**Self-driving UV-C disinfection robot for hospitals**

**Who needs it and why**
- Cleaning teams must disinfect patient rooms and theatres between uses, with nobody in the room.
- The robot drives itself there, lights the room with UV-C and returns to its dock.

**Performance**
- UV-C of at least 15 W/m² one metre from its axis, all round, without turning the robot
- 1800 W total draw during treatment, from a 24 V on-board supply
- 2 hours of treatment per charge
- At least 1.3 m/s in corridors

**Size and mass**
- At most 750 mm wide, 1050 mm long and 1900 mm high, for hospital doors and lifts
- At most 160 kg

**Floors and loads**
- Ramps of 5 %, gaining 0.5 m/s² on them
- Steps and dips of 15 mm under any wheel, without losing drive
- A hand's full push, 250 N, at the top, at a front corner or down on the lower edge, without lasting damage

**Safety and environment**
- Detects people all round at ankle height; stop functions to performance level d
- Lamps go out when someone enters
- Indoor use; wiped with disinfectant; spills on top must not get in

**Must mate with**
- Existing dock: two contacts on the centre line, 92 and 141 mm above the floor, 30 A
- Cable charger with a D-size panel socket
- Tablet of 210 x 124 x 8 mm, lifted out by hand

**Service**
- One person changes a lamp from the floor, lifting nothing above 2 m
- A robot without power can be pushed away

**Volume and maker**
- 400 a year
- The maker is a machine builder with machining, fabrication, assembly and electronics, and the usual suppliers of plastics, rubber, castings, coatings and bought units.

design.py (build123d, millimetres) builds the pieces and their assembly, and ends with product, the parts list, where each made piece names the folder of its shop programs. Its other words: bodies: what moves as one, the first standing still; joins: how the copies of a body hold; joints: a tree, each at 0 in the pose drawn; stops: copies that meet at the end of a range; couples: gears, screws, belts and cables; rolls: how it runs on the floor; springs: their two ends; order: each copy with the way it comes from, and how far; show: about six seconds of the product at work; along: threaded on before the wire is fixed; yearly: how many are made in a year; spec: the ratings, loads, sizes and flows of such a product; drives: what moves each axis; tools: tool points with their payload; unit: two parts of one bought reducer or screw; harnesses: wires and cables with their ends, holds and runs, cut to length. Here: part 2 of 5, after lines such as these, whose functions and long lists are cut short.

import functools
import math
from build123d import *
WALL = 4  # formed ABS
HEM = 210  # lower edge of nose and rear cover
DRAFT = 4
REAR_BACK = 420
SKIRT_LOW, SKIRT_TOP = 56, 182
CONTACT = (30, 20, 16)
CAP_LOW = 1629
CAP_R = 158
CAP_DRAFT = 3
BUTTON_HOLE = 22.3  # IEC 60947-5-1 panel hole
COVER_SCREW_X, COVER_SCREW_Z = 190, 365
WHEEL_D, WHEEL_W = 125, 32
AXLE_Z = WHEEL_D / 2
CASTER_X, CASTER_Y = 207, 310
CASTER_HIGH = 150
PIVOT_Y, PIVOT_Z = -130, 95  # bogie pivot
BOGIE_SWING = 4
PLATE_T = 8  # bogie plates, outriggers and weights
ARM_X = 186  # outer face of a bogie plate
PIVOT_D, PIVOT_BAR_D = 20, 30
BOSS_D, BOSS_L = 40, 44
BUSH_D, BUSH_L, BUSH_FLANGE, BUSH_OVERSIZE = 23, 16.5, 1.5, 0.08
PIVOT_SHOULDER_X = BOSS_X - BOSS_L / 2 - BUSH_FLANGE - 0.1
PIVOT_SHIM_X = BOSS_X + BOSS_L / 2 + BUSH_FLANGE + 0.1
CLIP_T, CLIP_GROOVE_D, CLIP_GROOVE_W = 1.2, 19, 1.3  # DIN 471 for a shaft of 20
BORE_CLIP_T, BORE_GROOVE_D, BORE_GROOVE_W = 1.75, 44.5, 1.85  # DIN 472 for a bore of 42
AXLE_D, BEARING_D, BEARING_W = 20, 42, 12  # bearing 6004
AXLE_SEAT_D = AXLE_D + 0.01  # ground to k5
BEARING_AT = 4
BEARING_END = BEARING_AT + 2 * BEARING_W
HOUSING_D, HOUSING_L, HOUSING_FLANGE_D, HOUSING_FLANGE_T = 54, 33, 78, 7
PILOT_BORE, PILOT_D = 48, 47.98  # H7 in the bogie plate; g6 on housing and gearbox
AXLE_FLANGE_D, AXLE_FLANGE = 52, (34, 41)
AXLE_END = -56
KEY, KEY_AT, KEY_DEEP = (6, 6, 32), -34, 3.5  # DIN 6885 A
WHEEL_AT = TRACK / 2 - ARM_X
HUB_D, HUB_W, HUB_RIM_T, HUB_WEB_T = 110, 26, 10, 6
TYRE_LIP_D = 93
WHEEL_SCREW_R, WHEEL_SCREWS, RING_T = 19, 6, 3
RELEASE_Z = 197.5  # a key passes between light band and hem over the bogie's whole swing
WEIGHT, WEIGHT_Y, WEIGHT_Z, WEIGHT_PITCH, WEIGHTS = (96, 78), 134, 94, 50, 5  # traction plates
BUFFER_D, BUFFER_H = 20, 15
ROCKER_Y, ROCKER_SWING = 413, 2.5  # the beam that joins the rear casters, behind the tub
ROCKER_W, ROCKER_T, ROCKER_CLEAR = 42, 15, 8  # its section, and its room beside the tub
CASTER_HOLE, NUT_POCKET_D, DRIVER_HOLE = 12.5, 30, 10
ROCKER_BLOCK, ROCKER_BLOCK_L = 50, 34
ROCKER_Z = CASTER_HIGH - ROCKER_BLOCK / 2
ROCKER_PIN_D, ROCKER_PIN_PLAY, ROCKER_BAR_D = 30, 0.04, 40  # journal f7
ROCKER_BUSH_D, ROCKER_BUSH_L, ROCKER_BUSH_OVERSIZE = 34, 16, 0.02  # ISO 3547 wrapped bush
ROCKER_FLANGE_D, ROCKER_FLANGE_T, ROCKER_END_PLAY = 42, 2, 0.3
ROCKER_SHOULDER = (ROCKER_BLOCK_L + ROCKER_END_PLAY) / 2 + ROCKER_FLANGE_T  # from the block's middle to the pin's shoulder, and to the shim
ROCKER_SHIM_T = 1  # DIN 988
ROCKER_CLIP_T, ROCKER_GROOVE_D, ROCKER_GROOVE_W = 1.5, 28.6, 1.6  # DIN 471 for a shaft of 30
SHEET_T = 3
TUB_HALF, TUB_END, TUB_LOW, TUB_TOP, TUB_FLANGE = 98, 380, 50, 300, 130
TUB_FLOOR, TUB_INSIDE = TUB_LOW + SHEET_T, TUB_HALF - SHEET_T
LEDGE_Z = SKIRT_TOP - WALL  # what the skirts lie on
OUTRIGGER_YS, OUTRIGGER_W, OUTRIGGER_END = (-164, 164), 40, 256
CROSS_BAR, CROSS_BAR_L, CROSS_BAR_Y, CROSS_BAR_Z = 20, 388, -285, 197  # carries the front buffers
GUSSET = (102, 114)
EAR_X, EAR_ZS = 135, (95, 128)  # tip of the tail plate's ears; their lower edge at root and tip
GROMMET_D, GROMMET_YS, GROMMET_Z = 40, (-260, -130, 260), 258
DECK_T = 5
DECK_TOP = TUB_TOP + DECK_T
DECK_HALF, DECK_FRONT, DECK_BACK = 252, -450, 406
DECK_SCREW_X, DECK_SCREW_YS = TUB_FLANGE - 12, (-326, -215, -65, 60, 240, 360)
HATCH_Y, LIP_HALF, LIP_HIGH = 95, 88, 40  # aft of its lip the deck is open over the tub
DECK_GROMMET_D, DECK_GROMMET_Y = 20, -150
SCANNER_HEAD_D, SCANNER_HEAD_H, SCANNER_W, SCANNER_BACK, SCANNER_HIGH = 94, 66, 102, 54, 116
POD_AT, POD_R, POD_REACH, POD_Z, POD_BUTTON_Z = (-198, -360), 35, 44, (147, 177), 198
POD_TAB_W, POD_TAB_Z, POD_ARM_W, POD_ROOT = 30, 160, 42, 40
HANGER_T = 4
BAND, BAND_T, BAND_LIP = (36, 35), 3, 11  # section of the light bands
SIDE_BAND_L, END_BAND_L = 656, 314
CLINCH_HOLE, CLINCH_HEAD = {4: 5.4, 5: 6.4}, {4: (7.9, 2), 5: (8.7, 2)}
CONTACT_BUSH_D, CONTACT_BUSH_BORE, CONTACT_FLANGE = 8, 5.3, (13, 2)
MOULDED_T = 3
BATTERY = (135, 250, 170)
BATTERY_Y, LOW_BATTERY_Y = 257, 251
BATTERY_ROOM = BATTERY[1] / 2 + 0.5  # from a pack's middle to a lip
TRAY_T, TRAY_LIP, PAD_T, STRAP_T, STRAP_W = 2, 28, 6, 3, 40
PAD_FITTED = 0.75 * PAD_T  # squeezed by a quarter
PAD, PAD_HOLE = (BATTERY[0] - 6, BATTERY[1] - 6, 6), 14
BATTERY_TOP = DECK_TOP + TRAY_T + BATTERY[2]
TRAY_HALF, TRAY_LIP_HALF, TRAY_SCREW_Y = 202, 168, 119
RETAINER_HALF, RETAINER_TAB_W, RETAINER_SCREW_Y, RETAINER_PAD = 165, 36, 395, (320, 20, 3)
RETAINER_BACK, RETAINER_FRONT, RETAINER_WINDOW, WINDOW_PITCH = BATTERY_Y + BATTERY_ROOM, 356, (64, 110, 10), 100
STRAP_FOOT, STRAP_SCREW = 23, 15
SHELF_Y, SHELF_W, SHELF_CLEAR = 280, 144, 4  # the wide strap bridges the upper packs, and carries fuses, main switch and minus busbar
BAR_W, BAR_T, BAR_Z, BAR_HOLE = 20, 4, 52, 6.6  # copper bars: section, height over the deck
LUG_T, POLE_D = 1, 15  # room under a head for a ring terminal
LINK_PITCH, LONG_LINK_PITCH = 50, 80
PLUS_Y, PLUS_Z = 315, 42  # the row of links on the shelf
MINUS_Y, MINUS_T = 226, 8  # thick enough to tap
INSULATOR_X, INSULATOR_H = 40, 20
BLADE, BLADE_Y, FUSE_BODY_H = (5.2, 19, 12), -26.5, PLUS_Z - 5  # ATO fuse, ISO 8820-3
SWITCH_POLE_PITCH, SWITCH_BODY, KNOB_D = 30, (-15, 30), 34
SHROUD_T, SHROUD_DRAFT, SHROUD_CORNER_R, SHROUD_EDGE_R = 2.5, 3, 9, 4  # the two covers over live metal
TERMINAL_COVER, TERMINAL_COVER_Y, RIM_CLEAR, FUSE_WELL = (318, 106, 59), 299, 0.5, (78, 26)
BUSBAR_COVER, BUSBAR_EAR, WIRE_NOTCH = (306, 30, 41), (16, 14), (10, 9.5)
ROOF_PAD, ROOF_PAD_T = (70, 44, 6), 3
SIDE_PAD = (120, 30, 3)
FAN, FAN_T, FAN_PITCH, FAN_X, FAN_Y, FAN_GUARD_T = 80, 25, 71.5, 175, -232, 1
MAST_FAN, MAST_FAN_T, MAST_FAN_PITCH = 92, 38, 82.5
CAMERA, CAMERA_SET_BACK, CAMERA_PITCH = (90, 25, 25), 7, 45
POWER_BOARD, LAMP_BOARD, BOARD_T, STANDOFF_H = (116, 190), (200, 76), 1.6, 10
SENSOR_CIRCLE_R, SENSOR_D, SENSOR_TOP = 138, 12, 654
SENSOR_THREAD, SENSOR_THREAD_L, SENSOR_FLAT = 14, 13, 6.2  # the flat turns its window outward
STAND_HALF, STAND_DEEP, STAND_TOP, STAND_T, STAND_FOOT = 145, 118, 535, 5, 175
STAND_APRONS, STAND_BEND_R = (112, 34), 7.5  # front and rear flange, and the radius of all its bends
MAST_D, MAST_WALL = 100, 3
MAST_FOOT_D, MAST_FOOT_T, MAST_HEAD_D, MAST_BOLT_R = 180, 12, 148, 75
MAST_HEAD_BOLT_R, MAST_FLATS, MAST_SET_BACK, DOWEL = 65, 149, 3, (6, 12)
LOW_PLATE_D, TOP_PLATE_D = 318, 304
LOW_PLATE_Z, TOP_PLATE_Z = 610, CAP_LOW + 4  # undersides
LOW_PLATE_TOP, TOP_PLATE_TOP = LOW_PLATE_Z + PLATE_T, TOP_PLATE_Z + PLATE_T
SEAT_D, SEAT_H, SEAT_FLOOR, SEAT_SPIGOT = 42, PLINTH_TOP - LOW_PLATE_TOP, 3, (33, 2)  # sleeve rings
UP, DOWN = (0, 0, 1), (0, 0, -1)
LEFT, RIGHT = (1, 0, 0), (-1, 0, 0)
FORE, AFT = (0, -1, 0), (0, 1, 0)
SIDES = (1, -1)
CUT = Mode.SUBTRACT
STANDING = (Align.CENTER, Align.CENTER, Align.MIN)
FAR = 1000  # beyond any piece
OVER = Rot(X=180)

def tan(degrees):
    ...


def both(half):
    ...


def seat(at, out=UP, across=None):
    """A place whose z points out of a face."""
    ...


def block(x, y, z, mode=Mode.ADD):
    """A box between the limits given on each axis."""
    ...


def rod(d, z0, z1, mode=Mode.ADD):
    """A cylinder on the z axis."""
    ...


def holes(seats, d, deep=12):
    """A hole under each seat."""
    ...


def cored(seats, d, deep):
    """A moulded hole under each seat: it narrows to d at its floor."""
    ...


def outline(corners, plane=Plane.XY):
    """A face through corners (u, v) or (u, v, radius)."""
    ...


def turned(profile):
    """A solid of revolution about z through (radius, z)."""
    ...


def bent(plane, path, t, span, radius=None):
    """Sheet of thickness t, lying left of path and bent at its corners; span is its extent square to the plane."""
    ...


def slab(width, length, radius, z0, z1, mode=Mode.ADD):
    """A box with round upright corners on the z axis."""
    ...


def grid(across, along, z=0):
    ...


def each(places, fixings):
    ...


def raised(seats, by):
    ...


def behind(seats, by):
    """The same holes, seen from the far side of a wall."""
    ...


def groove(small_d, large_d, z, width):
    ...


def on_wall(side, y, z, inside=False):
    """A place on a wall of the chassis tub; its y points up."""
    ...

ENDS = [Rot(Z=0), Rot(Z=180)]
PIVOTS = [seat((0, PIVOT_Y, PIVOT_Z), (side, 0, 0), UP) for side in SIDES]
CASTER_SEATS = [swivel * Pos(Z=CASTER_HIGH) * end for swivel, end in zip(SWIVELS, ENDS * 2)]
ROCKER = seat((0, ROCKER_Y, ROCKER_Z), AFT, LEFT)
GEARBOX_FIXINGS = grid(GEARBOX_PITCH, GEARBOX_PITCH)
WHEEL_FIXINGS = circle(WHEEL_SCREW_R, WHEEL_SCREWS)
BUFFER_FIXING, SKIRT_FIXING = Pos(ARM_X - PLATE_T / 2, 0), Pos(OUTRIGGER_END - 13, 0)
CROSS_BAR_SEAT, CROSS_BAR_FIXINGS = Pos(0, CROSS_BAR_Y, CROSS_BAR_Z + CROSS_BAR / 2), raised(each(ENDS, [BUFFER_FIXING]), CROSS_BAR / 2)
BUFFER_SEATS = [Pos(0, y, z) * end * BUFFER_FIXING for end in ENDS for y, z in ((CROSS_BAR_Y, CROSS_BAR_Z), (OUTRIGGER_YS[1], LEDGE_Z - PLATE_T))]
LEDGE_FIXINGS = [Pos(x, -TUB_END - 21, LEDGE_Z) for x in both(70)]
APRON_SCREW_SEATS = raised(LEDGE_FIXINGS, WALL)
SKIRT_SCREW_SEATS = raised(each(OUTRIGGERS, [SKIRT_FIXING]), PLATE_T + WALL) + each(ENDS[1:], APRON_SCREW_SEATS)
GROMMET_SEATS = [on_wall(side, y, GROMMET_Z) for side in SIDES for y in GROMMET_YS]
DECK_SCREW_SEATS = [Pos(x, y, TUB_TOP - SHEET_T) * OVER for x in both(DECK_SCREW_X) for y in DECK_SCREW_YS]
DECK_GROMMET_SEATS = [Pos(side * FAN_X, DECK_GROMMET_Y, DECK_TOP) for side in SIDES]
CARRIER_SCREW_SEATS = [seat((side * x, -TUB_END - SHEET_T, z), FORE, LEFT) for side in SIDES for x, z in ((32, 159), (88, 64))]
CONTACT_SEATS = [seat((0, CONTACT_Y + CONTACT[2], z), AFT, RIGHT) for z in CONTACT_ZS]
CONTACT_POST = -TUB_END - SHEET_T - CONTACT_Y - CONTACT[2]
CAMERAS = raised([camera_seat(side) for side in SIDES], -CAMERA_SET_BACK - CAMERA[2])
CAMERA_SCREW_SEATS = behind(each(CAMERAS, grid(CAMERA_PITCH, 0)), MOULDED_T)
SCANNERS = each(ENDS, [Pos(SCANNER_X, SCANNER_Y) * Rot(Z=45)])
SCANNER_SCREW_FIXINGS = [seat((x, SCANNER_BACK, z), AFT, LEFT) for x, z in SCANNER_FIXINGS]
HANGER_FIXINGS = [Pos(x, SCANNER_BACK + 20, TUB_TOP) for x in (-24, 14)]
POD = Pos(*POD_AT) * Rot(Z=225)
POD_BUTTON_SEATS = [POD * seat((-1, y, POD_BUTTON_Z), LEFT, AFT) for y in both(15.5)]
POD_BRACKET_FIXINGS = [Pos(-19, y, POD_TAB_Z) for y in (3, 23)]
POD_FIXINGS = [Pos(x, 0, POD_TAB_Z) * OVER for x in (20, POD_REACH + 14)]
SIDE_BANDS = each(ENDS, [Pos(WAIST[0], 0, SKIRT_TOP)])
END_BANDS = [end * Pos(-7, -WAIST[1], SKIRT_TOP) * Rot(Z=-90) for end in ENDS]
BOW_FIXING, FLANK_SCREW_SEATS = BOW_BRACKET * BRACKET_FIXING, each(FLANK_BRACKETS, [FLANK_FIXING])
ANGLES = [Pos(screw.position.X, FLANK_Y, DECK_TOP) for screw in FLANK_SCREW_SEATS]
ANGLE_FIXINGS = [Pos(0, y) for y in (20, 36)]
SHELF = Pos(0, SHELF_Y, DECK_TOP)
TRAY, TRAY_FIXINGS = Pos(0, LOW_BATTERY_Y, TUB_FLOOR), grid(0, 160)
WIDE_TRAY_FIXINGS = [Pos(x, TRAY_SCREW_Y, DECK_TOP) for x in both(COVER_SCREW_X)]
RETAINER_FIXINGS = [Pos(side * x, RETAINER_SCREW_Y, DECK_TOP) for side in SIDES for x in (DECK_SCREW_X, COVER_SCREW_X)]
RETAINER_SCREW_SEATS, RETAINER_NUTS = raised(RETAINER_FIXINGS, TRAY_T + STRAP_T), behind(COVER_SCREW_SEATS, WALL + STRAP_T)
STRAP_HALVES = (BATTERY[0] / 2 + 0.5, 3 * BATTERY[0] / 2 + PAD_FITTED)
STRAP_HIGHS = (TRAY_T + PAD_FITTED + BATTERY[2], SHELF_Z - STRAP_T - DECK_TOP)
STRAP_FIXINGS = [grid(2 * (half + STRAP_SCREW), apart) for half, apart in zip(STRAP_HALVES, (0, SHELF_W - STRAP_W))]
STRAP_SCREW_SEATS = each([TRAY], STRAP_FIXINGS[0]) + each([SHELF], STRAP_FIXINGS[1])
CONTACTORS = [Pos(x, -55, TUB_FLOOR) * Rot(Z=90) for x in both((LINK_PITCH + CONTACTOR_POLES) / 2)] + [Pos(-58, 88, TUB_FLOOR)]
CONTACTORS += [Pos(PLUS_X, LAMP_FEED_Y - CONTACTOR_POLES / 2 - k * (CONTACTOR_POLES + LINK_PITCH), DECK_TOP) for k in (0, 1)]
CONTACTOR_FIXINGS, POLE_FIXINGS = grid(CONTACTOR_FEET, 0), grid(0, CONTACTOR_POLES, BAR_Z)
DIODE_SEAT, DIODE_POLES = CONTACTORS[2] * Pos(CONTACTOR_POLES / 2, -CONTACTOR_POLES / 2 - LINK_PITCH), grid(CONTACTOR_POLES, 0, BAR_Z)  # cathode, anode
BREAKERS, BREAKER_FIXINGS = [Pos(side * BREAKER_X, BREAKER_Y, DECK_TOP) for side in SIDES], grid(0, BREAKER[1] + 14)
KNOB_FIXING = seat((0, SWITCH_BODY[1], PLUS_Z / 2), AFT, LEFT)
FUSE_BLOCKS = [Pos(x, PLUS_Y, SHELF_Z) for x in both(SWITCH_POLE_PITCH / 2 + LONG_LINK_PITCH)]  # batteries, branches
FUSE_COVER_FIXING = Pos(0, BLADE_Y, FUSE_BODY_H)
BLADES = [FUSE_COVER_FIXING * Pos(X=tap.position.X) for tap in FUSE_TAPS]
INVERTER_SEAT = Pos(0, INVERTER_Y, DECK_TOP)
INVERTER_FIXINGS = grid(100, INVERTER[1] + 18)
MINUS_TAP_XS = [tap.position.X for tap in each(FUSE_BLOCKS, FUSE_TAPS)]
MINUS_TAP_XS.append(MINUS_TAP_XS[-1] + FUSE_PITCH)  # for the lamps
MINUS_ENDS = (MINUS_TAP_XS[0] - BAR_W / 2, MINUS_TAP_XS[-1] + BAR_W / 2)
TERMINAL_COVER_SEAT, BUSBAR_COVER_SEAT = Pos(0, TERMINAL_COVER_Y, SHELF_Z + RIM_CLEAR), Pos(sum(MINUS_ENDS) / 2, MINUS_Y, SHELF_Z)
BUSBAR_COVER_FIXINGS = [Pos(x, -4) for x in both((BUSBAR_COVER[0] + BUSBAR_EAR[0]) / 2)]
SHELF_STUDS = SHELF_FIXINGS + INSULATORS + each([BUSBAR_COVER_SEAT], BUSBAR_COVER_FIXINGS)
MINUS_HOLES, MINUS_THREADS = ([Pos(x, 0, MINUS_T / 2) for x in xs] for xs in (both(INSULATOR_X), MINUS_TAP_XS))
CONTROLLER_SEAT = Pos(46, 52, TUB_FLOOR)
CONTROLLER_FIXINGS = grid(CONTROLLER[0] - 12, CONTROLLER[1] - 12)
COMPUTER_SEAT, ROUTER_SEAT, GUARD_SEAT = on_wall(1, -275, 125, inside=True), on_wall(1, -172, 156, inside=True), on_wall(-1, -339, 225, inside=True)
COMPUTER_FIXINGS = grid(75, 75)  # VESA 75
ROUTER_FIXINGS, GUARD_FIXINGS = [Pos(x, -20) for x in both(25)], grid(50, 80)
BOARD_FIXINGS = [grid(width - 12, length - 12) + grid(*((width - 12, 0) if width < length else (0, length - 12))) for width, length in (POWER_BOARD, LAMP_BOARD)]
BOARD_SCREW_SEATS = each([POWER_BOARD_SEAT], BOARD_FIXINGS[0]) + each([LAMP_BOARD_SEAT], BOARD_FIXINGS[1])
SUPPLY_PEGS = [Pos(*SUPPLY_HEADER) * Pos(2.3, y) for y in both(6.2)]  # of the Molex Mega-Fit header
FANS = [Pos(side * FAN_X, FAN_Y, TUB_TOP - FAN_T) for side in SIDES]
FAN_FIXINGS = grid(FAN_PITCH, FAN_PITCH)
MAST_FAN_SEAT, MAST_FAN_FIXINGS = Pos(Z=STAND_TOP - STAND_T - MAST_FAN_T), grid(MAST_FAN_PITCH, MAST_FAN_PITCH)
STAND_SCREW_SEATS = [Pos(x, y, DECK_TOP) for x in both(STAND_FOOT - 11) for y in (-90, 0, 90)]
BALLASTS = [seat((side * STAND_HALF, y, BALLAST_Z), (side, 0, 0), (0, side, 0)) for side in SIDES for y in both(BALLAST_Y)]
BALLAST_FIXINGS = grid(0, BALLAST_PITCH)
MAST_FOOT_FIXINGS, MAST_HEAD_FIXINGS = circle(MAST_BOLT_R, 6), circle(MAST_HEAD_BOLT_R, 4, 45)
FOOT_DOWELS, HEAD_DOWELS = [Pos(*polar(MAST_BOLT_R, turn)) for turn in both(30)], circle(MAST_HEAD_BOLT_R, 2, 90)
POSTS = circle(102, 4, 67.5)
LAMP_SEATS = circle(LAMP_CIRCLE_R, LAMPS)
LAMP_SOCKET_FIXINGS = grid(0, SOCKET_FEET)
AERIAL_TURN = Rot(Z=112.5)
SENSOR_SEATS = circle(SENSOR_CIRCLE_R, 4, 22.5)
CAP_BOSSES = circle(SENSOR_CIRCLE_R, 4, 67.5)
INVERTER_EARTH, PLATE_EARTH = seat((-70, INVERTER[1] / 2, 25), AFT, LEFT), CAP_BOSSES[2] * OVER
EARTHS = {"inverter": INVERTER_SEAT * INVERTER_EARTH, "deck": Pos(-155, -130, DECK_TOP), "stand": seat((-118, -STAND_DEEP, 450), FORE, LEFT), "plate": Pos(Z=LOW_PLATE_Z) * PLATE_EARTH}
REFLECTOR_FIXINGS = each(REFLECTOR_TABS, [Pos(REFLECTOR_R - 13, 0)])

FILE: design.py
def make_cap_boss():
    """Bonded into the cap's rim"""
    radius = CAP_R - WALL - (TOP_PLATE_TOP - CAP_LOW) * tan(CAP_DRAFT)
    with BuildPart() as boss:
        slab(18, 14, 5, 0, 11)
        block((8, 20), both(14), (0, 11))
        with Locations((-SENSOR_CIRCLE_R, 0)):
            Cone(radius, radius - 11 * tan(CAP_DRAFT), 11, align=STANDING, mode=Mode.INTERSECT)
        rod(5, 0, 11, CUT)
    return boss.part


BAND_SECTION = [(0, 0), (BAND[0], 0), (BAND[0], BAND_T), (BAND_T, BAND_T), (BAND_T, BAND[1] - BAND_T), (BAND_LIP, BAND[1] - BAND_T), (BAND_LIP, BAND[1]), (0, BAND[1])]
SIDE_BAND_FIXINGS = each([SIDE_BANDS[0].inverse()], SKIRT_SCREW_SEATS[:2])
END_BAND_FIXINGS = each([END_BANDS[0].inverse()], APRON_SCREW_SEATS)
KEY_SLOT_W, KEY_SLOT_DEEP = 9, BAND_T + 1  # for the 5 mm hex key that lets a brake go


def light_band(length, screws):
    """An opal channel that lines the scanners' gap. The LED strip hangs under its lip, behind the covers' hem, and shines down on web and flange."""
    extrude(outline(BAND_SECTION, Plane.XZ), length / 2, both=True)
    holes(raised(screws, BAND_T), 6)


def key_slot(side):
    """The arc on which a brake release moves as its bogie rocks."""
    lever = Vector(-side * PIVOT_Y, RELEASE_Z - PIVOT_Z)
    with BuildSketch(Plane.YZ) as slot:
        with BuildLine(mode=Mode.PRIVATE):
            arc = CenterArc((side * PIVOT_Y, PIVOT_Z - SKIRT_TOP), lever.length, math.degrees(math.atan2(lever.Y, lever.X)) - BOGIE_SWING, 2 * BOGIE_SWING)
        SlotArc(arc, KEY_SLOT_W)
    return slot.sketch


def side_light_band(side):
    with BuildPart() as band:
        light_band(SIDE_BAND_L, SIDE_BAND_FIXINGS)
        extrude(key_slot(side), KEY_SLOT_DEEP, LEFT, mode=CUT)
    return band.part


def make_side_light_band():
    return side_light_band(1)


def make_right_side_light_band():
    return side_light_band(-1)


def make_end_light_band():
    with BuildPart() as band:
        light_band(END_BAND_L, END_BAND_FIXINGS)
    return band.part


def pod_body(wall):
    (low, top), half = POD_Z, POD_R - wall
    with BuildPart() as body:
        plan = [(wall, -half, 7 - wall), (POD_REACH + half, -half, half - 8), (POD_REACH + half, half, half - 8), (wall, half, 7 - wall)]
        extrude(outline(plan, Plane.XY.offset(low)), top - wall - low, taper=1)
        fillet(body.edges().group_by(Axis.Z)[-1], 6 - wall)
    return body.part


def make_corner_pod():
    """Guards the front right corner."""
    with BuildPart() as pod:
        add(pod_body(0))
        add(pod_body(MOULDED_T), mode=CUT)
        notch = [(POD_TAB_W / 2 + 2, POD_Z[0]), (POD_TAB_W / 2 + 1, POD_TAB_Z + 6)]
        extrude(outline(notch + [(-y, z) for y, z in notch[::-1]], Plane.YZ), 2 * MOULDED_T, mode=CUT)  # for the arm
        with Locations(*behind(POD_FIXINGS, 0)):
            Cone(4.2, 4.5, POD_Z[1] - POD_TAB_Z - 1, align=STANDING)
        cored(POD_FIXINGS, 3.1, POD_Z[1] - MOULDED_T - POD_TAB_Z)
    return pod.part


POD_SCREW_SEATS = raised(each([POD], POD_FIXINGS), PLATE_T)


def make_pod_arm():
    """Takes a knock on the pod into chassis side and end plate"""
    half, back, front, root = POD_TAB_W / 2, POD_ARM_W - TUB_END, -TUB_END, POD_ROOT - TUB_HALF
    tongue = [(*tuple((POD * Pos(x, y)).position)[:2], *r) for x, y, *r in ((POD_REACH + 24, -half, 8), (POD_REACH + 24, half, 8), (-1, half))]
    with BuildPart() as arm:
        shank = [(tongue[2][0] + tongue[2][1] - front, front), (root, front), (root, front + POD_TAB_W, 3), (-TUB_HALF, front + POD_TAB_W), (-TUB_HALF, back), (tongue[0][0] - tongue[0][1] + back, back, 10)]
        extrude(outline(tongue + shank, Plane.XY.offset(POD_TAB_Z - PLATE_T)), PLATE_T)
        holes(POD_SCREW_SEATS, 4.5)
        holes(each([POD], POD_BRACKET_FIXINGS), 5)
    return arm.part


def make_pod_bracket():
    """Stands behind the pod, and carries the power and scanner reset buttons."""
    half = POD_R - 3
    with BuildPart() as bracket:
        bent(Plane.XZ, [(-28, POD_TAB_Z), (-1, POD_TAB_Z), (-1, POD_BUTTON_Z)], SHEET_T, (-half, 6))
        block((-1 - SHEET_T, -1), both(half), [POD_BUTTON_Z + z for z in both(18)])
        holes(each([POD.inverse()], POD_BUTTON_SEATS), BUTTON_HOLE, 4)
        holes(raised(POD_BRACKET_FIXINGS, SHEET_T), 5.5)
    return bracket.part


CARRIER_BACK = Plane.XZ.offset(TUB_END + SHEET_T)


def on_carrier(place):
    """A place seen square on the carrier's back."""
    point, along = place.position, Plane(place).x_dir
    return seat((point.X, CARRIER_BACK.origin.Y, point.Z), FORE, (along.X, 0, along.Z))


def camera_tower(camera, wall):
    with BuildPart() as tower:
        with BuildSketch(on_carrier(camera)):
            RectangleRounded(CAMERA_PITCH + 22 - 2 * wall, 32 - 2 * wall, 7 - wall)
        extrude(amount=40, taper=1.5)
        split(bisect_by=Plane(camera).offset(-wall), keep=Keep.BOTTOM)
    return tower.part


def carrier_body():
    with BuildPart() as body:
        with Locations(CARRIER_BACK * Pos(0, 112)):
            slab(2 * TUB_INSIDE, 112, 5, 0, MOULDED_T)
        add([camera_tower(camera, 0) for camera in CAMERAS])
        with Locations(*map(on_carrier, CONTACT_SEATS)):
            Cone(7.5, 7, CONTACT_POST, align=STANDING)
    return body.part


def make_camera_carrier():
    """Holds the two depth cameras cross-eyed behind their slots, and insulates the dock contacts"""
    with BuildPart() as carrier:
        add(carrier_body())
        add([camera_tower(camera, MOULDED_T) for camera in CAMERAS], mode=CUT)
        with BuildSketch(*map(on_carrier, CAMERAS)):
            RectangleRounded(28, 16, 4)
        extrude(amount=40, taper=1.5, mode=CUT)  # for the USB plug
        for seats, d in ((raised(CAMERA_SCREW_SEATS, -MOULDED_T / 2), 4), (CONTACT_SEATS, CONTACT_BUSH_D + 0.1), (CARRIER_SCREW_SEATS, 2.9)):
            cored(behind(map(on_carrier, seats), 0), d, 30)
    return carrier.part


def make_dock_contact():
    with BuildPart() as contact:
        slab(*CONTACT[:2], 3, -CONTACT[2], 0)
        holes([Pos()], 5, 10)
        holes([Pos()], 4.2, 13)
    return contact.part


def make_contact_bush():
    """Leads the charging current from pad to lug, so that the screw clamps metal only"""
    return collar(CONTACT_BUSH_BORE, CONTACT_BUSH_D, CONTACT_POST, *CONTACT_FLANGE)


# ---------------------------------------------------------------- chassis
FLOOR_FIXINGS = {
    4: each([*CONTACTORS[:3], DIODE_SEAT], CONTACTOR_FIXINGS) + each([CONTROLLER_SEAT], CONTROLLER_FIXINGS),
    5: each([TRAY], TRAY_FIXINGS) + STRAP_SCREW_SEATS[:2],
}
FLOOR_NUTS = {size: behind(seats, SHEET_T) for size, seats in FLOOR_FIXINGS.items()}
LEDGE_NUTS = behind(each(ENDS, LEDGE_FIXINGS), SHEET_T)
STANDOFF_HOLES = behind(BOARD_SCREW_SEATS, STANDOFF_H)
WALL_UNIT_SCREW_SEATS = behind(each([COMPUTER_SEAT], COMPUTER_FIXINGS) + each([ROUTER_SEAT], ROUTER_FIXINGS) + each([GUARD_SEAT], GUARD_FIXINGS), SHEET_T)
DECK_UNIT_FIXINGS = each(CONTACTORS[3:], CONTACTOR_FIXINGS) + each(BREAKERS, BREAKER_FIXINGS) + each([INVERTER_SEAT], INVERTER_FIXINGS)
DECK_TAPS = {
    4: DECK_UNIT_FIXINGS + raised(each(FANS, FAN_FIXINGS), FAN_T + DECK_T) + raised(each(SCANNERS, HANGER_FIXINGS), DECK_T) + [EARTHS["deck"]],
    5: WIDE_TRAY_FIXINGS + RETAINER_FIXINGS + STRAP_SCREW_SEATS[2:] + STAND_SCREW_SEATS + each(ANGLES, ANGLE_FIXINGS) + behind(DECK_SCREW_SEATS, SHEET_T + DECK_T),
}

def make_chassis_floor():
    with BuildPart() as floor:
        block(both(TUB_INSIDE), both(TUB_END), (TUB_LOW, TUB_FLOOR))
        holes(STANDOFF_HOLES[:6], 4.2)
        for size, seats in FLOOR_FIXINGS.items():
            holes(seats, CLINCH_HOLE[size])
    return floor.part


def chassis_side(side):
    with BuildPart() as wall:
        section = [(side * TUB_HALF, TUB_LOW), (side * TUB_HALF, TUB_TOP - SHEET_T), (side * TUB_FLANGE, TUB_TOP - SHEET_T)]
        bent(Plane.XZ, section[::side], SHEET_T, both(TUB_END))
        holes(raised(PIVOTS, TUB_HALF), PIVOT_BAR_D + 0.3)
        holes(GROMMET_SEATS, GROMMET_D)
        holes(DECK_SCREW_SEATS, 6)
        holes(WALL_UNIT_SCREW_SEATS, 4.5)
        block((-FAR, 0), (-FAR, POD_TAB_W - TUB_END + 0.3), (POD_TAB_Z - PLATE_T - 0.15, POD_TAB_Z + 0.15), CUT)  # the pod arm's root
        with Locations(*[on_wall(side, y, LEDGE_Z - PLATE_T / 2) for y in OUTRIGGER_YS]):
            Box(OUTRIGGER_W / 2 + 0.3, PLATE_T + 0.3, 8, mode=CUT)  # the outriggers' tabs
        with Locations(CROSS_BAR_SEAT):
            Box(FAR, CROSS_BAR + 0.4, CROSS_BAR + 0.4, mode=CUT)
    return wall.part


def make_left_chassis_side():
    return chassis_side(1)


def make_right_chassis_side():
    return chassis_side(-1)


def make_end_plate():
    with BuildPart() as plate:
        bent(Plane.YZ, [(-TUB_END, TUB_LOW), (-TUB_END, LEDGE_Z), (-TUB_END - 30, LEDGE_Z)], SHEET_T, both(TUB_HALF))
        with Locations(seat((0, -TUB_END, 114), FORE, LEFT)):
            slab(2 * TUB_INSIDE - 6, 74, 10, -1, 4, CUT)  # camera plugs and dock leads
        holes(LEDGE_FIXINGS, CLINCH_HOLE[5], 4)
        holes(CARRIER_SCREW_SEATS, 3, 4)
    return plate.part


def rocker_land(x):
    """The height of the rocker beam's underside at x, on its low side after a full swing."""
    return ROCKER_Z + ROCKER_BLOCK / 2 / math.cos(math.radians(ROCKER_SWING)) - x * tan(ROCKER_SWING)


def make_tail_plate():
    """Welded flat against the ends of floor and sides; it carries the rocker pin and lets air in, and its ears end the rocker's swing."""
    half = [(TUB_HALF, TUB_LOW), (TUB_HALF, EAR_ZS[0], 10), (EAR_X, EAR_ZS[1], 10), (EAR_X, rocker_land(EAR_X), 3), (TUB_HALF, rocker_land(TUB_HALF), 4), (TUB_HALF, LEDGE_Z - SHEET_T)]
    with BuildPart() as plate:
        extrude(outline(half + [(-x, *rest) for x, *rest in half[::-1]], Plane.XZ.offset(-TUB_END)), -PLATE_T)
        with Locations(*[seat((x, TUB_END, 77), AFT, LEFT) for x in range(-81, 82, 18)]):
            slab(8, 30, 3, 0, PLATE_T, CUT)  # air
        holes([ROCKER], ROCKER_BAR_D + 0.3, ROCKER_Y - TUB_END)
    return plate.part


def make_tail_ledge():
    """Welded on the tail plate's upper edge; the skirt lies on it."""
    with BuildPart() as ledge:
        block(both(TUB_HALF), (TUB_END, TUB_END + 30), (LEDGE_Z - SHEET_T, LEDGE_Z))
        holes(LEDGE_NUTS, CLINCH_HOLE[5], 4)
    return ledge.part


def make_gusset():
    """Stands on an outrigger, and spreads its load over the chassis side."""
    reach, high = GUSSET
    with BuildPart() as gusset:
        extrude(outline([(0, 0), (reach, 0), (reach, 8), (8, high), (0, high)]), SHEET_T / 2, both=True)
    return gusset.part


def make_outrigger():
    """Carries the skirt and, at the rear, a buffer that ends the bogie's swing."""
    with BuildPart() as bar:
        half = [(TUB_INSIDE, OUTRIGGER_W / 4), (TUB_HALF, OUTRIGGER_W / 4), (TUB_HALF, OUTRIGGER_W / 2), (OUTRIGGER_END, OUTRIGGER_W / 2 - 6, 6)]
        extrude(outline([(c[0], -c[1], *c[2:]) for c in half] + half[::-1]), PLATE_T)
        holes(raised([BUFFER_FIXING], PLATE_T), 6)
        holes(raised([SKIRT_FIXING], PLATE_T), 5)
    return bar.part


def make_cross_bar():
    """Runs through both chassis sides, and carries the front buffers above the bogies' tips."""
    with BuildPart() as bar:
        Box(CROSS_BAR_L, CROSS_BAR, CROSS_BAR)
        holes(CROSS_BAR_FIXINGS, 6, CROSS_BAR)
    return bar.part


PIVOT_PROFILE = [(PIVOT_BAR_D / 2, PIVOT_SHOULDER_X - 0.5), (PIVOT_BAR_D / 2 - 0.5, PIVOT_SHOULDER_X), (PIVOT_D / 2 - 0.025, PIVOT_SHOULDER_X), (PIVOT_D / 2 - 0.025, PIVOT_SHIM_X + 5), (PIVOT_D / 2 - 1.025, PIVOT_SHIM_X + 6)]


def make_pivot_shaft():
    with BuildPart() as shaft:
        half = [*PIVOT_PROFILE, (0, PIVOT_PROFILE[-1][1])]
        turned([(r, -z) for r, z in half[::-1]] + half)
        for side in SIDES:
            groove(CLIP_GROOVE_D, PIVOT_BAR_D, side * (PIVOT_SHIM_X + 1), side * CLIP_GROOVE_W)
    return shaft.part


def make_deck():
    """Open over the rear of the tub; the lip ahead of that hatch carries the ties of all cables that cross the deck."""
    root = HATCH_Y - 3 * DECK_T
    with BuildPart() as deck:
        half = [(DECK_HALF, DECK_FRONT, 240), (DECK_HALF, DECK_BACK, 42), (TUB_INSIDE, DECK_BACK, 5), (TUB_INSIDE, root, 3), (LIP_HALF, root, 3), (LIP_HALF, root + DECK_T)]
        extrude(outline(half + [(-x, *rest) for x, *rest in half[::-1]], Plane.XY.offset(TUB_TOP)), DECK_T)
        bent(Plane.YZ, [(root, TUB_TOP), (HATCH_Y, TUB_TOP), (HATCH_Y, TUB_TOP + LIP_HIGH)], DECK_T, both(LIP_HALF))
        for x in range(-30, 31, 12):  # grilles over the fans
            with Locations(*each(FANS, [Pos(x, 0)])):
                slab(7, 2 * round(math.sqrt((FAN / 2 - 2) ** 2 - x**2)) - 4, 3, FAN_T, FAN_T + DECK_T, CUT)
        holes([BOW_FIXING], 6.6)
        holes(DECK_GROMMET_SEATS, DECK_GROMMET_D)
        for size, seats in DECK_TAPS.items():
            holes(seats, size, DECK_T + 1)
    return deck.part


def make_scanner_hanger():
    with BuildPart() as hanger:
        bent(Plane.YZ, [(SCANNER_BACK + 30, TUB_TOP), (SCANNER_BACK, TUB_TOP), (SCANNER_BACK, 244)], HANGER_T, both(46))
        holes(raised(SCANNER_SCREW_FIXINGS, HANGER_T), 6, 5)  # wide, to level the scanner
        holes(HANGER_FIXINGS, 4.5, 5)
    return hanger.part


# ---------------------------------------------------------------- bogies and drive wheels
def buffer_land(buffer):
    """The height of the bogie plate's edge that meets a buffer after a full swing."""
    lever, swing = abs(buffer.position.Y - PIVOT_Y) + BUFFER_D / 2, math.radians(BOGIE_SWING)
    return round(PIVOT_Z + (buffer.position.Z - BUFFER_H - PIVOT_Z) * math.cos(swing) - lever * math.sin(swing), 1)


ARM_AXLE = Pos(0, AXLE_Z, PLATE_T / 2)
ARM_GEARBOX_FIXINGS = each([ARM_AXLE], GEARBOX_FIXINGS)
ARM_WEIGHT_FIXINGS = each([Pos(WEIGHT_Y, WEIGHT_Z, PLATE_T / 2)], grid(WEIGHT_PITCH, 0))


def make_bogie_plate():
    """Joins front caster, pivot, drive and traction plates; its neck passes over the caster's wheel"""
    head, tail = map(buffer_land, BUFFER_SEATS[:2])
    tip, end, belly = -CASTER_Y - 12, WEIGHT_Y + WEIGHT[0] / 2, AXLE_Z - HOUSING_FLANGE_D / 2
    with BuildPart() as plate:
        under = [(tip, CASTER_HIGH), (-268, CASTER_HIGH, 20), (-235, 132, 20), (-196, 120, 20), (-166, 64, 20), (-62, 60, 20), (-34, belly, 16), (34, belly, 16), (62, 55, 20), (end, 55, 8)]
        over = [(end, tail, 8), (-80, tail, 20), (-120, CASTER_HIGH, 20), (-194, CASTER_HIGH, 20), (-226, head, 20), (CROSS_BAR_Y - 16, head, 10), (tip, CASTER_HIGH + 13, 3)]
        extrude(outline(under + over), PLATE_T / 2, both=True)
        holes([ARM_AXLE], PILOT_BORE)
        holes(ARM_GEARBOX_FIXINGS, 5.5)
        holes([Pos(PIVOT_Y, PIVOT_Z, PLATE_T / 2)], BOSS_D + 0.3)
        holes(ARM_WEIGHT_FIXINGS, 8)
    return plate.part


def make_caster_pad():
    """Welded to the bogie plate's tip"""
    root = ARM_X - CASTER_X
    with BuildPart() as pad:
        extrude(outline([(root, -12), (-8, -20, 10), (20, -20, 19), (20, 14, 16), (root + 8, 40, 4), (root, 40)]), PLATE_T)
        rod(CASTER_HOLE, 0, PLATE_T, CUT)
    return pad.part


BOSS_PROFILE = [(BOSS_D / 2, BOSS_L / 2 - 1), (BOSS_D / 2 - 1, BOSS_L / 2), (BUSH_D / 2 + 0.6, BOSS_L / 2), (BUSH_D / 2, BOSS_L / 2 - 0.6)]


def make_pivot_boss():
    """Its bore is H7 for two flanged bushes"""
    with BuildPart() as boss:
        turned(BOSS_PROFILE + [(r, -z) for r, z in BOSS_PROFILE[::-1]])
    return boss.part


def make_traction_plate():
    with BuildPart() as plate:
        slab(*WEIGHT, 8, 0, PLATE_T)
        holes(grid(WEIGHT_PITCH, 0, PLATE_T), 9)
    return plate.part


HOUSING_BACK = [(PILOT_D / 2 - 0.5, -4), (PILOT_D / 2, -3.5), (PILOT_D / 2, 0), (HOUSING_FLANGE_D / 2 - 0.5, 0), (HOUSING_FLANGE_D / 2, 0.5)]
HOUSING_FRONT = [(HOUSING_D / 2 - 1, HOUSING_L), (HOUSING_D / 2, HOUSING_L - 1), (HOUSING_D / 2, HOUSING_FLANGE_T), (HOUSING_FLANGE_D / 2 - 0.5, HOUSING_FLANGE_T), (HOUSING_FLANGE_D / 2, HOUSING_FLANGE_T - 0.5)]
HOUSING_BORE = [(BEARING_D / 2 + 0.8, HOUSING_L), (BEARING_D / 2, HOUSING_L - 0.8), (BEARING_D / 2, BEARING_AT), (BEARING_D / 2 - 2.5, BEARING_AT), (BEARING_D / 2 - 2.5, -4)]


def make_bearing_housing():
    """Seat H7 for two 6004 bearings"""
    with BuildPart() as housing:
        turned(HOUSING_BACK + HOUSING_FRONT[::-1] + HOUSING_BORE)
        groove(BEARING_D - 2, BORE_GROOVE_D, BEARING_END, BORE_GROOVE_W)
        holes(raised(GEARBOX_FIXINGS, HOUSING_FLANGE_T), 5.5)
    return housing.part


AXLE_SHANK = [(AXLE_D / 2 - 1.02, AXLE_END), (AXLE_D / 2 - 0.02, AXLE_END + 1), (AXLE_D / 2 - 0.02, BEARING_AT - 1), (AXLE_SEAT_D / 2, BEARING_AT - 0.5), (AXLE_SEAT_D / 2, BEARING_END), (13, BEARING_END), (13, AXLE_FLANGE[0]), (AXLE_FLANGE_D / 2 - 0.5, AXLE_FLANGE[0]), (AXLE_FLANGE_D / 2, AXLE_FLANGE[0] + 0.5)]
AXLE_NOSE = [(AXLE_D / 2 - 0.82, AXLE_FLANGE[1] + 9), (AXLE_D / 2 - 0.02, AXLE_FLANGE[1] + 8.2), (AXLE_D / 2 - 0.02, AXLE_FLANGE[1]), (AXLE_FLANGE_D / 2 - 0.5, AXLE_FLANGE[1]), (AXLE_FLANGE_D / 2, AXLE_FLANGE[1] - 0.5)]
KEY_SEAT = seat((AXLE_D / 2 - KEY_DEEP, 0, KEY_AT), LEFT, UP)


def make_drive_axle():
    """Bearing seats k5, keyed into the gearbox's hollow shaft; the wheel centres on its nose"""
    with BuildPart() as axle:
        turned([(0, AXLE_END), *AXLE_SHANK, *AXLE_NOSE[::-1], (0, AXLE_NOSE[0][1])])
        groove(CLIP_GROOVE_D, AXLE_D + 2, BEARING_AT, -CLIP_GROOVE_W)
        with BuildSketch(Plane(KEY_SEAT)):
            SlotOverall(KEY[2], KEY[0])
        extrude(amount=KEY[1], mode=CUT)
        holes(raised(WHEEL_FIXINGS, AXLE_FLANGE[1]), 5)
    return axle.part


HUB_WEB = (AXLE_FLANGE[1] - WHEEL_AT, AXLE_FLANGE[1] - WHEEL_AT + HUB_WEB_T)
HUB_INSIDE = [(HUB_D / 2 - HUB_RIM_T + 0.5, -HUB_W / 2), (HUB_D / 2 - HUB_RIM_T, 0.5 - HUB_W / 2), (HUB_D / 2 - HUB_RIM_T, HUB_WEB[0]), (AXLE_D / 2 + 0.6, HUB_WEB[0]), (AXLE_D / 2, HUB_WEB[0] + 0.6)]
HUB_OUTSIDE = [(HUB_D / 2 - HUB_RIM_T, HUB_W / 2), (HUB_D / 2 - HUB_RIM_T - 3, HUB_WEB[1]), (AXLE_D / 2, HUB_WEB[1])]


def make_wheel_hub():
    """Its rim is knurled, so that the tyre moulded over it is keyed against turning"""
    with BuildPart() as hub:
        turned([(HUB_D / 2, -HUB_W / 2), (HUB_D / 2, HUB_W / 2), *HUB_OUTSIDE, *HUB_INSIDE[::-1]])
        holes(raised(WHEEL_FIXINGS, HUB_WEB[1]), 5.5)
    return hub.part


def make_drive_tyre():
    """Its lips wrap the hub's rim."""
    with BuildPart() as tyre:
        side = [(WHEEL_D / 2, WHEEL_W / 2, 4), (TYRE_LIP_D / 2 + 0.2, WHEEL_W / 2), (TYRE_LIP_D / 2, HUB_W / 2), (HUB_D / 2, HUB_W / 2)]
        turned(side + [(r, -z, *round_off) for r, z, *round_off in side[::-1]])
    return tyre.part


def make_wheel_ring():
    with BuildPart() as ring:
        rod(AXLE_FLANGE_D + 2, 0, RING_T)
        rod(AXLE_D + 0.5, 0, RING_T, CUT)
        holes(raised(WHEEL_FIXINGS, RING_T), 5.5)
    return ring.part


# ---------------------------------------------------------------- rear rocker: with the two bogies it stands the chassis on three points
DRIVER_WAYS = [Pos(x, DECK_SCREW_YS[-1], CASTER_HIGH + ROCKER_T) for x in both(DECK_SCREW_X)]  # to the rearmost deck screws


def make_rocker_beam():
    """Joins the rear casters round the tub's tail, inside the rear scanner; their nuts sit in its pockets."""
    inside, tip = TUB_HALF + ROCKER_CLEAR, CASTER_X + ROCKER_W / 2
    (front, back), (toe, heel) = ([y + edge for edge in both(ROCKER_W / 2)] for y in (ROCKER_Y, CASTER_Y))
    half = [(inside, front, ROCKER_CLEAR), (inside, toe, 80), (tip, toe, 20), (tip, heel, 20), (inside + ROCKER_W, heel, 40), (inside + ROCKER_W, back, 40)]
    with BuildPart() as beam:
        extrude(outline(half + [(-x, *rest) for x, *rest in half[::-1]], Plane.XY.offset(CASTER_HIGH)), ROCKER_T)
        with Locations(*CASTER_SEATS[2:]):
            rod(CASTER_HOLE, 0, PLATE_T, CUT)
            rod(NUT_POCKET_D, PLATE_T, ROCKER_T, CUT)
        holes(DRIVER_WAYS, DRIVER_HOLE, ROCKER_T)
    return beam.part


def make_rocker_block():
    """Welded under the beam's middle, and then bored H7 for two flanged bushes."""
    with BuildPart() as boss:
        Box(ROCKER_BLOCK, ROCKER_BLOCK, ROCKER_BLOCK_L)
        rod(ROCKER_BUSH_D, *both(ROCKER_BLOCK_L / 2), CUT)
        chamfer(boss.edges().filter_by(GeomType.CIRCLE), ROCKER_FLANGE_T)
    return boss.part


ROCKER_JOURNAL_R, ROCKER_GROOVE_AT = (ROCKER_PIN_D - ROCKER_PIN_PLAY) / 2, ROCKER_SHOULDER + ROCKER_SHIM_T
ROCKER_PIN_ENDS = (TUB_END - ROCKER_Y, ROCKER_GROOVE_AT + 5)
ROCKER_PIN_ROOT = [(ROCKER_BAR_D / 2 - 1, ROCKER_PIN_ENDS[0]), (ROCKER_BAR_D / 2, ROCKER_PIN_ENDS[0] + 1)]
ROCKER_PIN_JOURNAL = [(ROCKER_JOURNAL_R - 1, ROCKER_PIN_ENDS[1]), (ROCKER_JOURNAL_R, ROCKER_PIN_ENDS[1] - 1), (ROCKER_JOURNAL_R, -ROCKER_SHOULDER), (ROCKER_BAR_D / 2 - 0.5, -ROCKER_SHOULDER), (ROCKER_BAR_D / 2, -ROCKER_SHOULDER - 0.5)]


def make_rocker_pin():
    """Welded into the tail plate in a jig, flush with its inner face."""
    with BuildPart() as pin:
        turned([(0, ROCKER_PIN_ENDS[0]), *ROCKER_PIN_ROOT, *ROCKER_PIN_JOURNAL[::-1], (0, ROCKER_PIN_ENDS[1])])
        groove(ROCKER_GROOVE_D, ROCKER_BAR_D, ROCKER_GROOVE_AT, ROCKER_GROOVE_W)
    return pin.part


# ---------------------------------------------------------------- battery mounts, busbars and boards
def make_battery_tray():
    end = BATTERY_ROOM + TRAY_T
    with BuildPart() as pan:
        bent(Plane.YZ, [(-end, TRAY_LIP), (-end, 0), (end, 0), (end, TRAY_LIP)], TRAY_T, both(BATTERY[0] / 2 - 2))
        holes(raised(TRAY_FIXINGS, TRAY_T), 5.5)
    return pan.part


def make_wide_battery_tray():
    """The three upper packs slide on it against its lip; it is also the lid of the deck's hatch."""
    lip, tongue = BATTERY_Y - BATTERY_ROOM - TRAY_T, TRAY_SCREW_Y - 9
    root, relief = lip + 4 * TRAY_T, TRAY_LIP_HALF + 5
    with BuildPart() as pan:
        half = [(TRAY_LIP_HALF, lip + 2 * TRAY_T), (TRAY_LIP_HALF, root, 2), (relief, root, 2), (relief, tongue, 5), (TRAY_HALF, tongue, 5), (TRAY_HALF, DECK_BACK, 5)]
        extrude(outline(half + [(-x, *rest) for x, *rest in half[::-1]], Plane.XY.offset(DECK_TOP)), TRAY_T)
        bent(Plane.YZ, [(lip, DECK_TOP + TRAY_LIP), (lip, DECK_TOP), (root, DECK_TOP)], TRAY_T, both(TRAY_LIP_HALF))
        holes(raised(WIDE_TRAY_FIXINGS + RETAINER_FIXINGS, TRAY_T), 5.5)
        holes(DECK_SCREW_SEATS, 8)  # over the screws' tips
    return pan.part


def make_battery_retainer():
    """Stands behind the upper packs and presses them down through its pad; its two tabs take the rear cover's screws."""
    tab_y = lambda z: REAR_BACK - WALL - (z - HEM) * tan(DRAFT)
    low, top, tab_top = DECK_TOP + TRAY_T, BATTERY_TOP + PAD_FITTED, COVER_SCREW_Z + 12
    heel, toe = RETAINER_BACK + 2 * STRAP_T, tab_y(low) - 2 * STRAP_T * tan(45 + DRAFT / 2)
    with BuildPart() as retainer:
        bent(Plane.YZ, [(RETAINER_FRONT, top), (RETAINER_BACK, top), (RETAINER_BACK, low), (toe, low)], STRAP_T, both(RETAINER_HALF))
        block(both(COVER_SCREW_X), (heel, toe), (low, low + STRAP_T))
        for x in both(COVER_SCREW_X):
            bent(Plane.YZ, [(heel, low), (tab_y(low), low), (tab_y(tab_top), tab_top)], STRAP_T, [x + edge for edge in both(RETAINER_TAB_W / 2)])
        with Locations(*[seat((k * WINDOW_PITCH, RETAINER_BACK, (low + top) / 2), AFT, LEFT) for k in (-1, 0, 1)]):
            slab(*RETAINER_WINDOW, 0, STRAP_T, CUT)
        holes(RETAINER_SCREW_SEATS, 5.5)
        holes(RETAINER_NUTS, CLINCH_HOLE[5])
    return retainer.part


def make_retainer_pad():
    with BuildPart() as pad:
        slab(*RETAINER_PAD, 0, PAD_T)
    return pad.part


def make_side_pad():
    """One on each leg of the shelf presses the upper packs together; the middle pack goes in last."""
    with BuildPart() as pad:
        slab(*SIDE_PAD, 0, PAD_T)
    return pad.part


def make_roof_pad():
    """Carries the rear cover's roof on the terminal cover."""
    with BuildPart() as pad:
        slab(*ROOF_PAD, 0, ROOF_PAD_T)
    return pad.part


def make_battery_pad():
    with BuildPart() as pad:
        slab(*PAD, 0, PAD_T)
        holes(raised(TRAY_FIXINGS, PAD_T), PAD_HOLE)
    return pad.part


def strap(half, high, width, fixings):
    side = [(half, high), (half, 0), (half + STRAP_FOOT, 0)]
    bent(Plane.XZ, [(-x, z) for x, z in side[::-1]] + side, STRAP_T, both(width / 2))
    holes(raised(fixings, STRAP_T), 5.5)


def make_battery_strap():
    with BuildPart() as band:
        strap(STRAP_HALVES[0], STRAP_HIGHS[0], STRAP_W, STRAP_FIXINGS[0])
    return band.part


def make_wide_battery_strap():
    """Its legs guide the upper packs, which slide out from under it; its top is the shelf for fuses and main switch."""
    with BuildPart() as band:
        strap(STRAP_HALVES[1], STRAP_HIGHS[1], SHELF_W, STRAP_FIXINGS[1])
        holes(each([SHELF.inverse()], SHELF_STUDS), 4)
    return band.part


def link_bar(pitch):
    with BuildPart() as bar:
        with Locations((pitch / 2, 0)):
            slab(pitch + BAR_W, BAR_W, 5, 0, BAR_T)
        holes([Pos(x, 0, BAR_T) for x in (0, pitch)], BAR_HOLE)
    return bar.part


def make_link_bar():
    return link_bar(LINK_PITCH)


def make_long_link_bar():
    return link_bar(LONG_LINK_PITCH)


def make_pole_spacer():
    """Brings a contactor's free pole level with the link bar on its other."""
    return tube(BAR_HOLE, POLE_D, BAR_T)


def make_minus_busbar():
    with BuildPart() as bar:
        block(MINUS_ENDS, both(BAR_W / 2), both(MINUS_T / 2))
        holes(MINUS_HOLES, 4.5)
        holes(MINUS_THREADS, 6)
    return bar.part


def on_shroud(place, seats):
    return each([place.inverse()], seats)


def shroud(size, wall, wells=()):
    """The outside of a cover over live metal, or with wall its inside; each well reaches down to its seat."""
    width, length, high = size
    with BuildPart() as body:
        with BuildSketch():
            RectangleRounded(width - 2 * wall, length - 2 * wall, SHROUD_CORNER_R - wall)
        extrude(amount=high - wall, taper=SHROUD_DRAFT)
        for well in wells:
            deep = high - well.position.Z
            with BuildSketch(well * Pos(Z=deep)):
                RectangleRounded(FUSE_WELL[0] + 2 * wall, FUSE_WELL[1] + 2 * wall, 4 + wall)
            extrude(amount=SHROUD_T - wall - deep, taper=1.5, mode=CUT)
            fillet(body.edges(Select.LAST).group_by(Axis.Z)[0], SHROUD_EDGE_R - SHROUD_T + wall)
        fillet(body.edges().group_by(Axis.Z)[-1], SHROUD_EDGE_R - wall)
    return body.part


def notches(seats, width, high, radius):
    """Openings in a cover's wall that run down to a seat on its rim."""
    half, foot = width / 2, width / 2 + high * tan(1)
    for place in seats:
        extrude(outline([(-foot, 0), (foot, 0), (half, high, radius), (-half, high, radius)], Plane(place)), 3 * SHROUD_T, both=True, mode=CUT)


TERMINAL_COVER_FIXINGS = each(FUSE_BLOCKS, [FUSE_COVER_FIXING])
FUSE_WELLS = on_shroud(TERMINAL_COVER_SEAT, TERMINAL_COVER_FIXINGS)

def make_terminal_cover():
    """Shuts in all plus posts and bars. The blade fuses stand up through the floors of its wells, and are changed with it in place."""
    with BuildPart() as cover:
        add(shroud(TERMINAL_COVER, 0, FUSE_WELLS))
        add(shroud(TERMINAL_COVER, SHROUD_T, FUSE_WELLS), mode=CUT)
        with Locations(*on_shroud(TERMINAL_COVER_SEAT, each(FUSE_BLOCKS, BLADES))):
            slab(BLADE[0] + 1.2, BLADE[1] + 1.2, 1, 0, SHROUD_T, CUT)
        holes(raised(FUSE_WELLS, SHROUD_T), 4.5)
        front, back = (seat((0, side * TERMINAL_COVER[1] / 2, 0), FORE, LEFT) for side in both(1))
        notches([front * Pos(X=x) for x in MINUS_TAP_XS[:-1]], WIRE_NOTCH[0], PLUS_Z + WIRE_NOTCH[1], 4)
        notches([back], KNOB_D + 4, KNOB_FIXING.position.Z + KNOB_D / 2 + 2, KNOB_D / 2)
        notches([seat((TERMINAL_COVER[0] / 2, PLUS_Y - TERMINAL_COVER_Y, 0), LEFT, AFT)], BAR_W + 3, PLUS_Z + 2 * BAR_T + 2, 2)  # the link to the lamp fuse
    return cover.part


def busbar_shroud():
    with BuildPart() as body:
        add(shroud(BUSBAR_COVER, 0))
        with Locations(*BUSBAR_COVER_FIXINGS):
            slab(BUSBAR_EAR[0] + 12, BUSBAR_EAR[1], 4, 0, SHROUD_T)
    return body.part


def make_busbar_cover():
    """Shuts in the minus busbar; it stays on while plus lugs are screwed."""
    with BuildPart() as cover:
        add(busbar_shroud())
        add(shroud(BUSBAR_COVER, SHROUD_T), mode=CUT)
        holes(raised(BUSBAR_COVER_FIXINGS, SHROUD_T), 5)
        front = seat((-BUSBAR_COVER_SEAT.position.X, -BUSBAR_COVER[1] / 2, 0), FORE, LEFT)
        notches([front * Pos(X=x) for x in MINUS_TAP_XS], WIRE_NOTCH[0], INSULATOR_H + MINUS_T + WIRE_NOTCH[1], 4)
    return cover.part


def bare_board(size, fixings, pegs=()):
    with BuildPart() as board:
        Box(*size, BOARD_T, align=STANDING)
        holes(raised(fixings, BOARD_T), 3.2)
        if pegs:
            holes(raised(pegs, BOARD_T), 3)
    return board.part


def make_power_board():
    return bare_board(POWER_BOARD, BOARD_FIXINGS[0], SUPPLY_PEGS)


def make_lamp_board():
    return bare_board(LAMP_BOARD, BOARD_FIXINGS[1])


# ---------------------------------------------------------------- tower
def make_tower_stand():
    """Bridges the lamp contactors, carries the mast, and is the ballasts' cooling plate"""
    inside, under, corner = STAND_HALF - STAND_T, STAND_TOP - STAND_T, 3 * STAND_T
    with BuildPart() as stand:
        side = [(inside, under), (inside, DECK_TOP), (STAND_FOOT, DECK_TOP)]
        bent(Plane.XZ, [(-x, z) for x, z in side[::-1]] + side, STAND_T, both(STAND_DEEP - corner), STAND_BEND_R)
        edge = STAND_DEEP - STAND_T
        bent(Plane.YZ, [(-edge, STAND_TOP - STAND_APRONS[0]), (-edge, under), (edge, under), (edge, STAND_TOP - STAND_APRONS[1])], STAND_T, both(STAND_HALF - corner), STAND_BEND_R)
        holes(raised(STAND_SCREW_SEATS, STAND_T), 6, 5)
        holes(raised(MAST_FOOT_FIXINGS, STAND_TOP), 9, 5)
        holes(raised(POSTS, STAND_TOP), 6.6, 5)
        holes([Pos(Z=STAND_TOP)], MAST_FAN - 3, 5)
        holes(raised(MAST_FAN_FIXINGS, STAND_TOP), 4.5, 5)
        holes(raised(FOOT_DOWELS, STAND_TOP), DOWEL[0] + 0.1, 5)
        holes([*each(BALLASTS, BALLAST_FIXINGS), EARTHS["stand"]], CLINCH_HOLE[4])
        holes(STANDOFF_HOLES[6:], 4.2)
    return stand.part


MAST_L = TOP_PLATE_Z - STAND_TOP - 2 * MAST_SET_BACK
COAX_SLOT, COAX_SLOT_SEAT = (20, 7, 3), AERIAL_TURN * Pos(MAST_HEAD_D / 2, 0)  # the aerial's plug hangs in it while the reflector goes on


def make_mast():
    """Stock tube, and the flue through which the hood's warm air leaves"""
    with BuildPart() as mast:
        rod(MAST_D, 0, MAST_L)
        rod(MAST_D - 2 * MAST_WALL, 0, MAST_L, CUT)
    return mast.part


def mast_flange(d, t, *drilled, slots=()):
    """Slips over the tube. It is faced, drilled and reamed after welding, so that both ends of the mast are square and clocked."""
    with BuildPart() as flange:
        rod(d, 0, t)
        block(both(d), both(MAST_FLATS / 2), (0, t), Mode.INTERSECT)  # flats for the welding jig and the vise
        rod(MAST_D + 0.4, 0, t, CUT)
        for place in slots:
            with Locations(place):
                slab(*COAX_SLOT, 0, t, CUT)
        for seats, size in drilled:
            holes(raised(seats, t), size)
    return flange.part


def make_mast_foot():
    return mast_flange(MAST_FOOT_D, MAST_FOOT_T, (MAST_FOOT_FIXINGS, 8), (MAST_FAN_FIXINGS, 4), (FOOT_DOWELS, DOWEL[0]))


def make_mast_head():
    return mast_flange(MAST_HEAD_D, PLATE_T, (MAST_HEAD_FIXINGS, 6), (HEAD_DOWELS, DOWEL[0]), slots=[COAX_SLOT_SEAT])


POST_D, POST_L, POST_THREAD = 14, LOW_PLATE_Z - STAND_TOP, 15


def make_plate_post():
    with BuildPart() as post:
        rod(POST_D, 0, POST_L)
        chamfer(post.edges().filter_by(GeomType.CIRCLE), 0.5)
        for d, deep in ((6, POST_THREAD), (5, POST_THREAD + 3)):
            holes([Pos(Z=POST_L), OVER], d, deep)
    return post.part


def sensor_section(play):
    """A motion sensor's thread with its flat."""
    with BuildSketch(mode=Mode.PRIVATE) as section:
        Circle(SENSOR_THREAD / 2 + play)
        split(bisect_by=Plane.YZ.offset(-SENSOR_FLAT - play))
    return section.sketch


def make_lower_lamp_plate():
    with BuildPart() as plate:
        rod(LOW_PLATE_D, 0, PLATE_T)
        rod(MAST_HEAD_D + 4, 0, PLATE_T, CUT)
        for seats, d in ((LAMP_SEATS, SEAT_SPIGOT[0]), (POSTS, 6.6), (each(LAMP_SEATS, LAMP_SOCKET_FIXINGS), 3), (each(ENDS, REFLECTOR_FIXINGS), 4.5)):
            holes(raised(seats, PLATE_T), d)
        holes([PLATE_EARTH], 4)
        for place in SENSOR_SEATS:
            extrude(place * sensor_section(0.15), PLATE_T, mode=CUT)
    return plate.part


TOP_PLATE_DRILLED = ((MAST_HEAD_FIXINGS, 6.6), (HEAD_DOWELS, DOWEL[0] + 0.1), (CAP_BOSSES, 4.5))
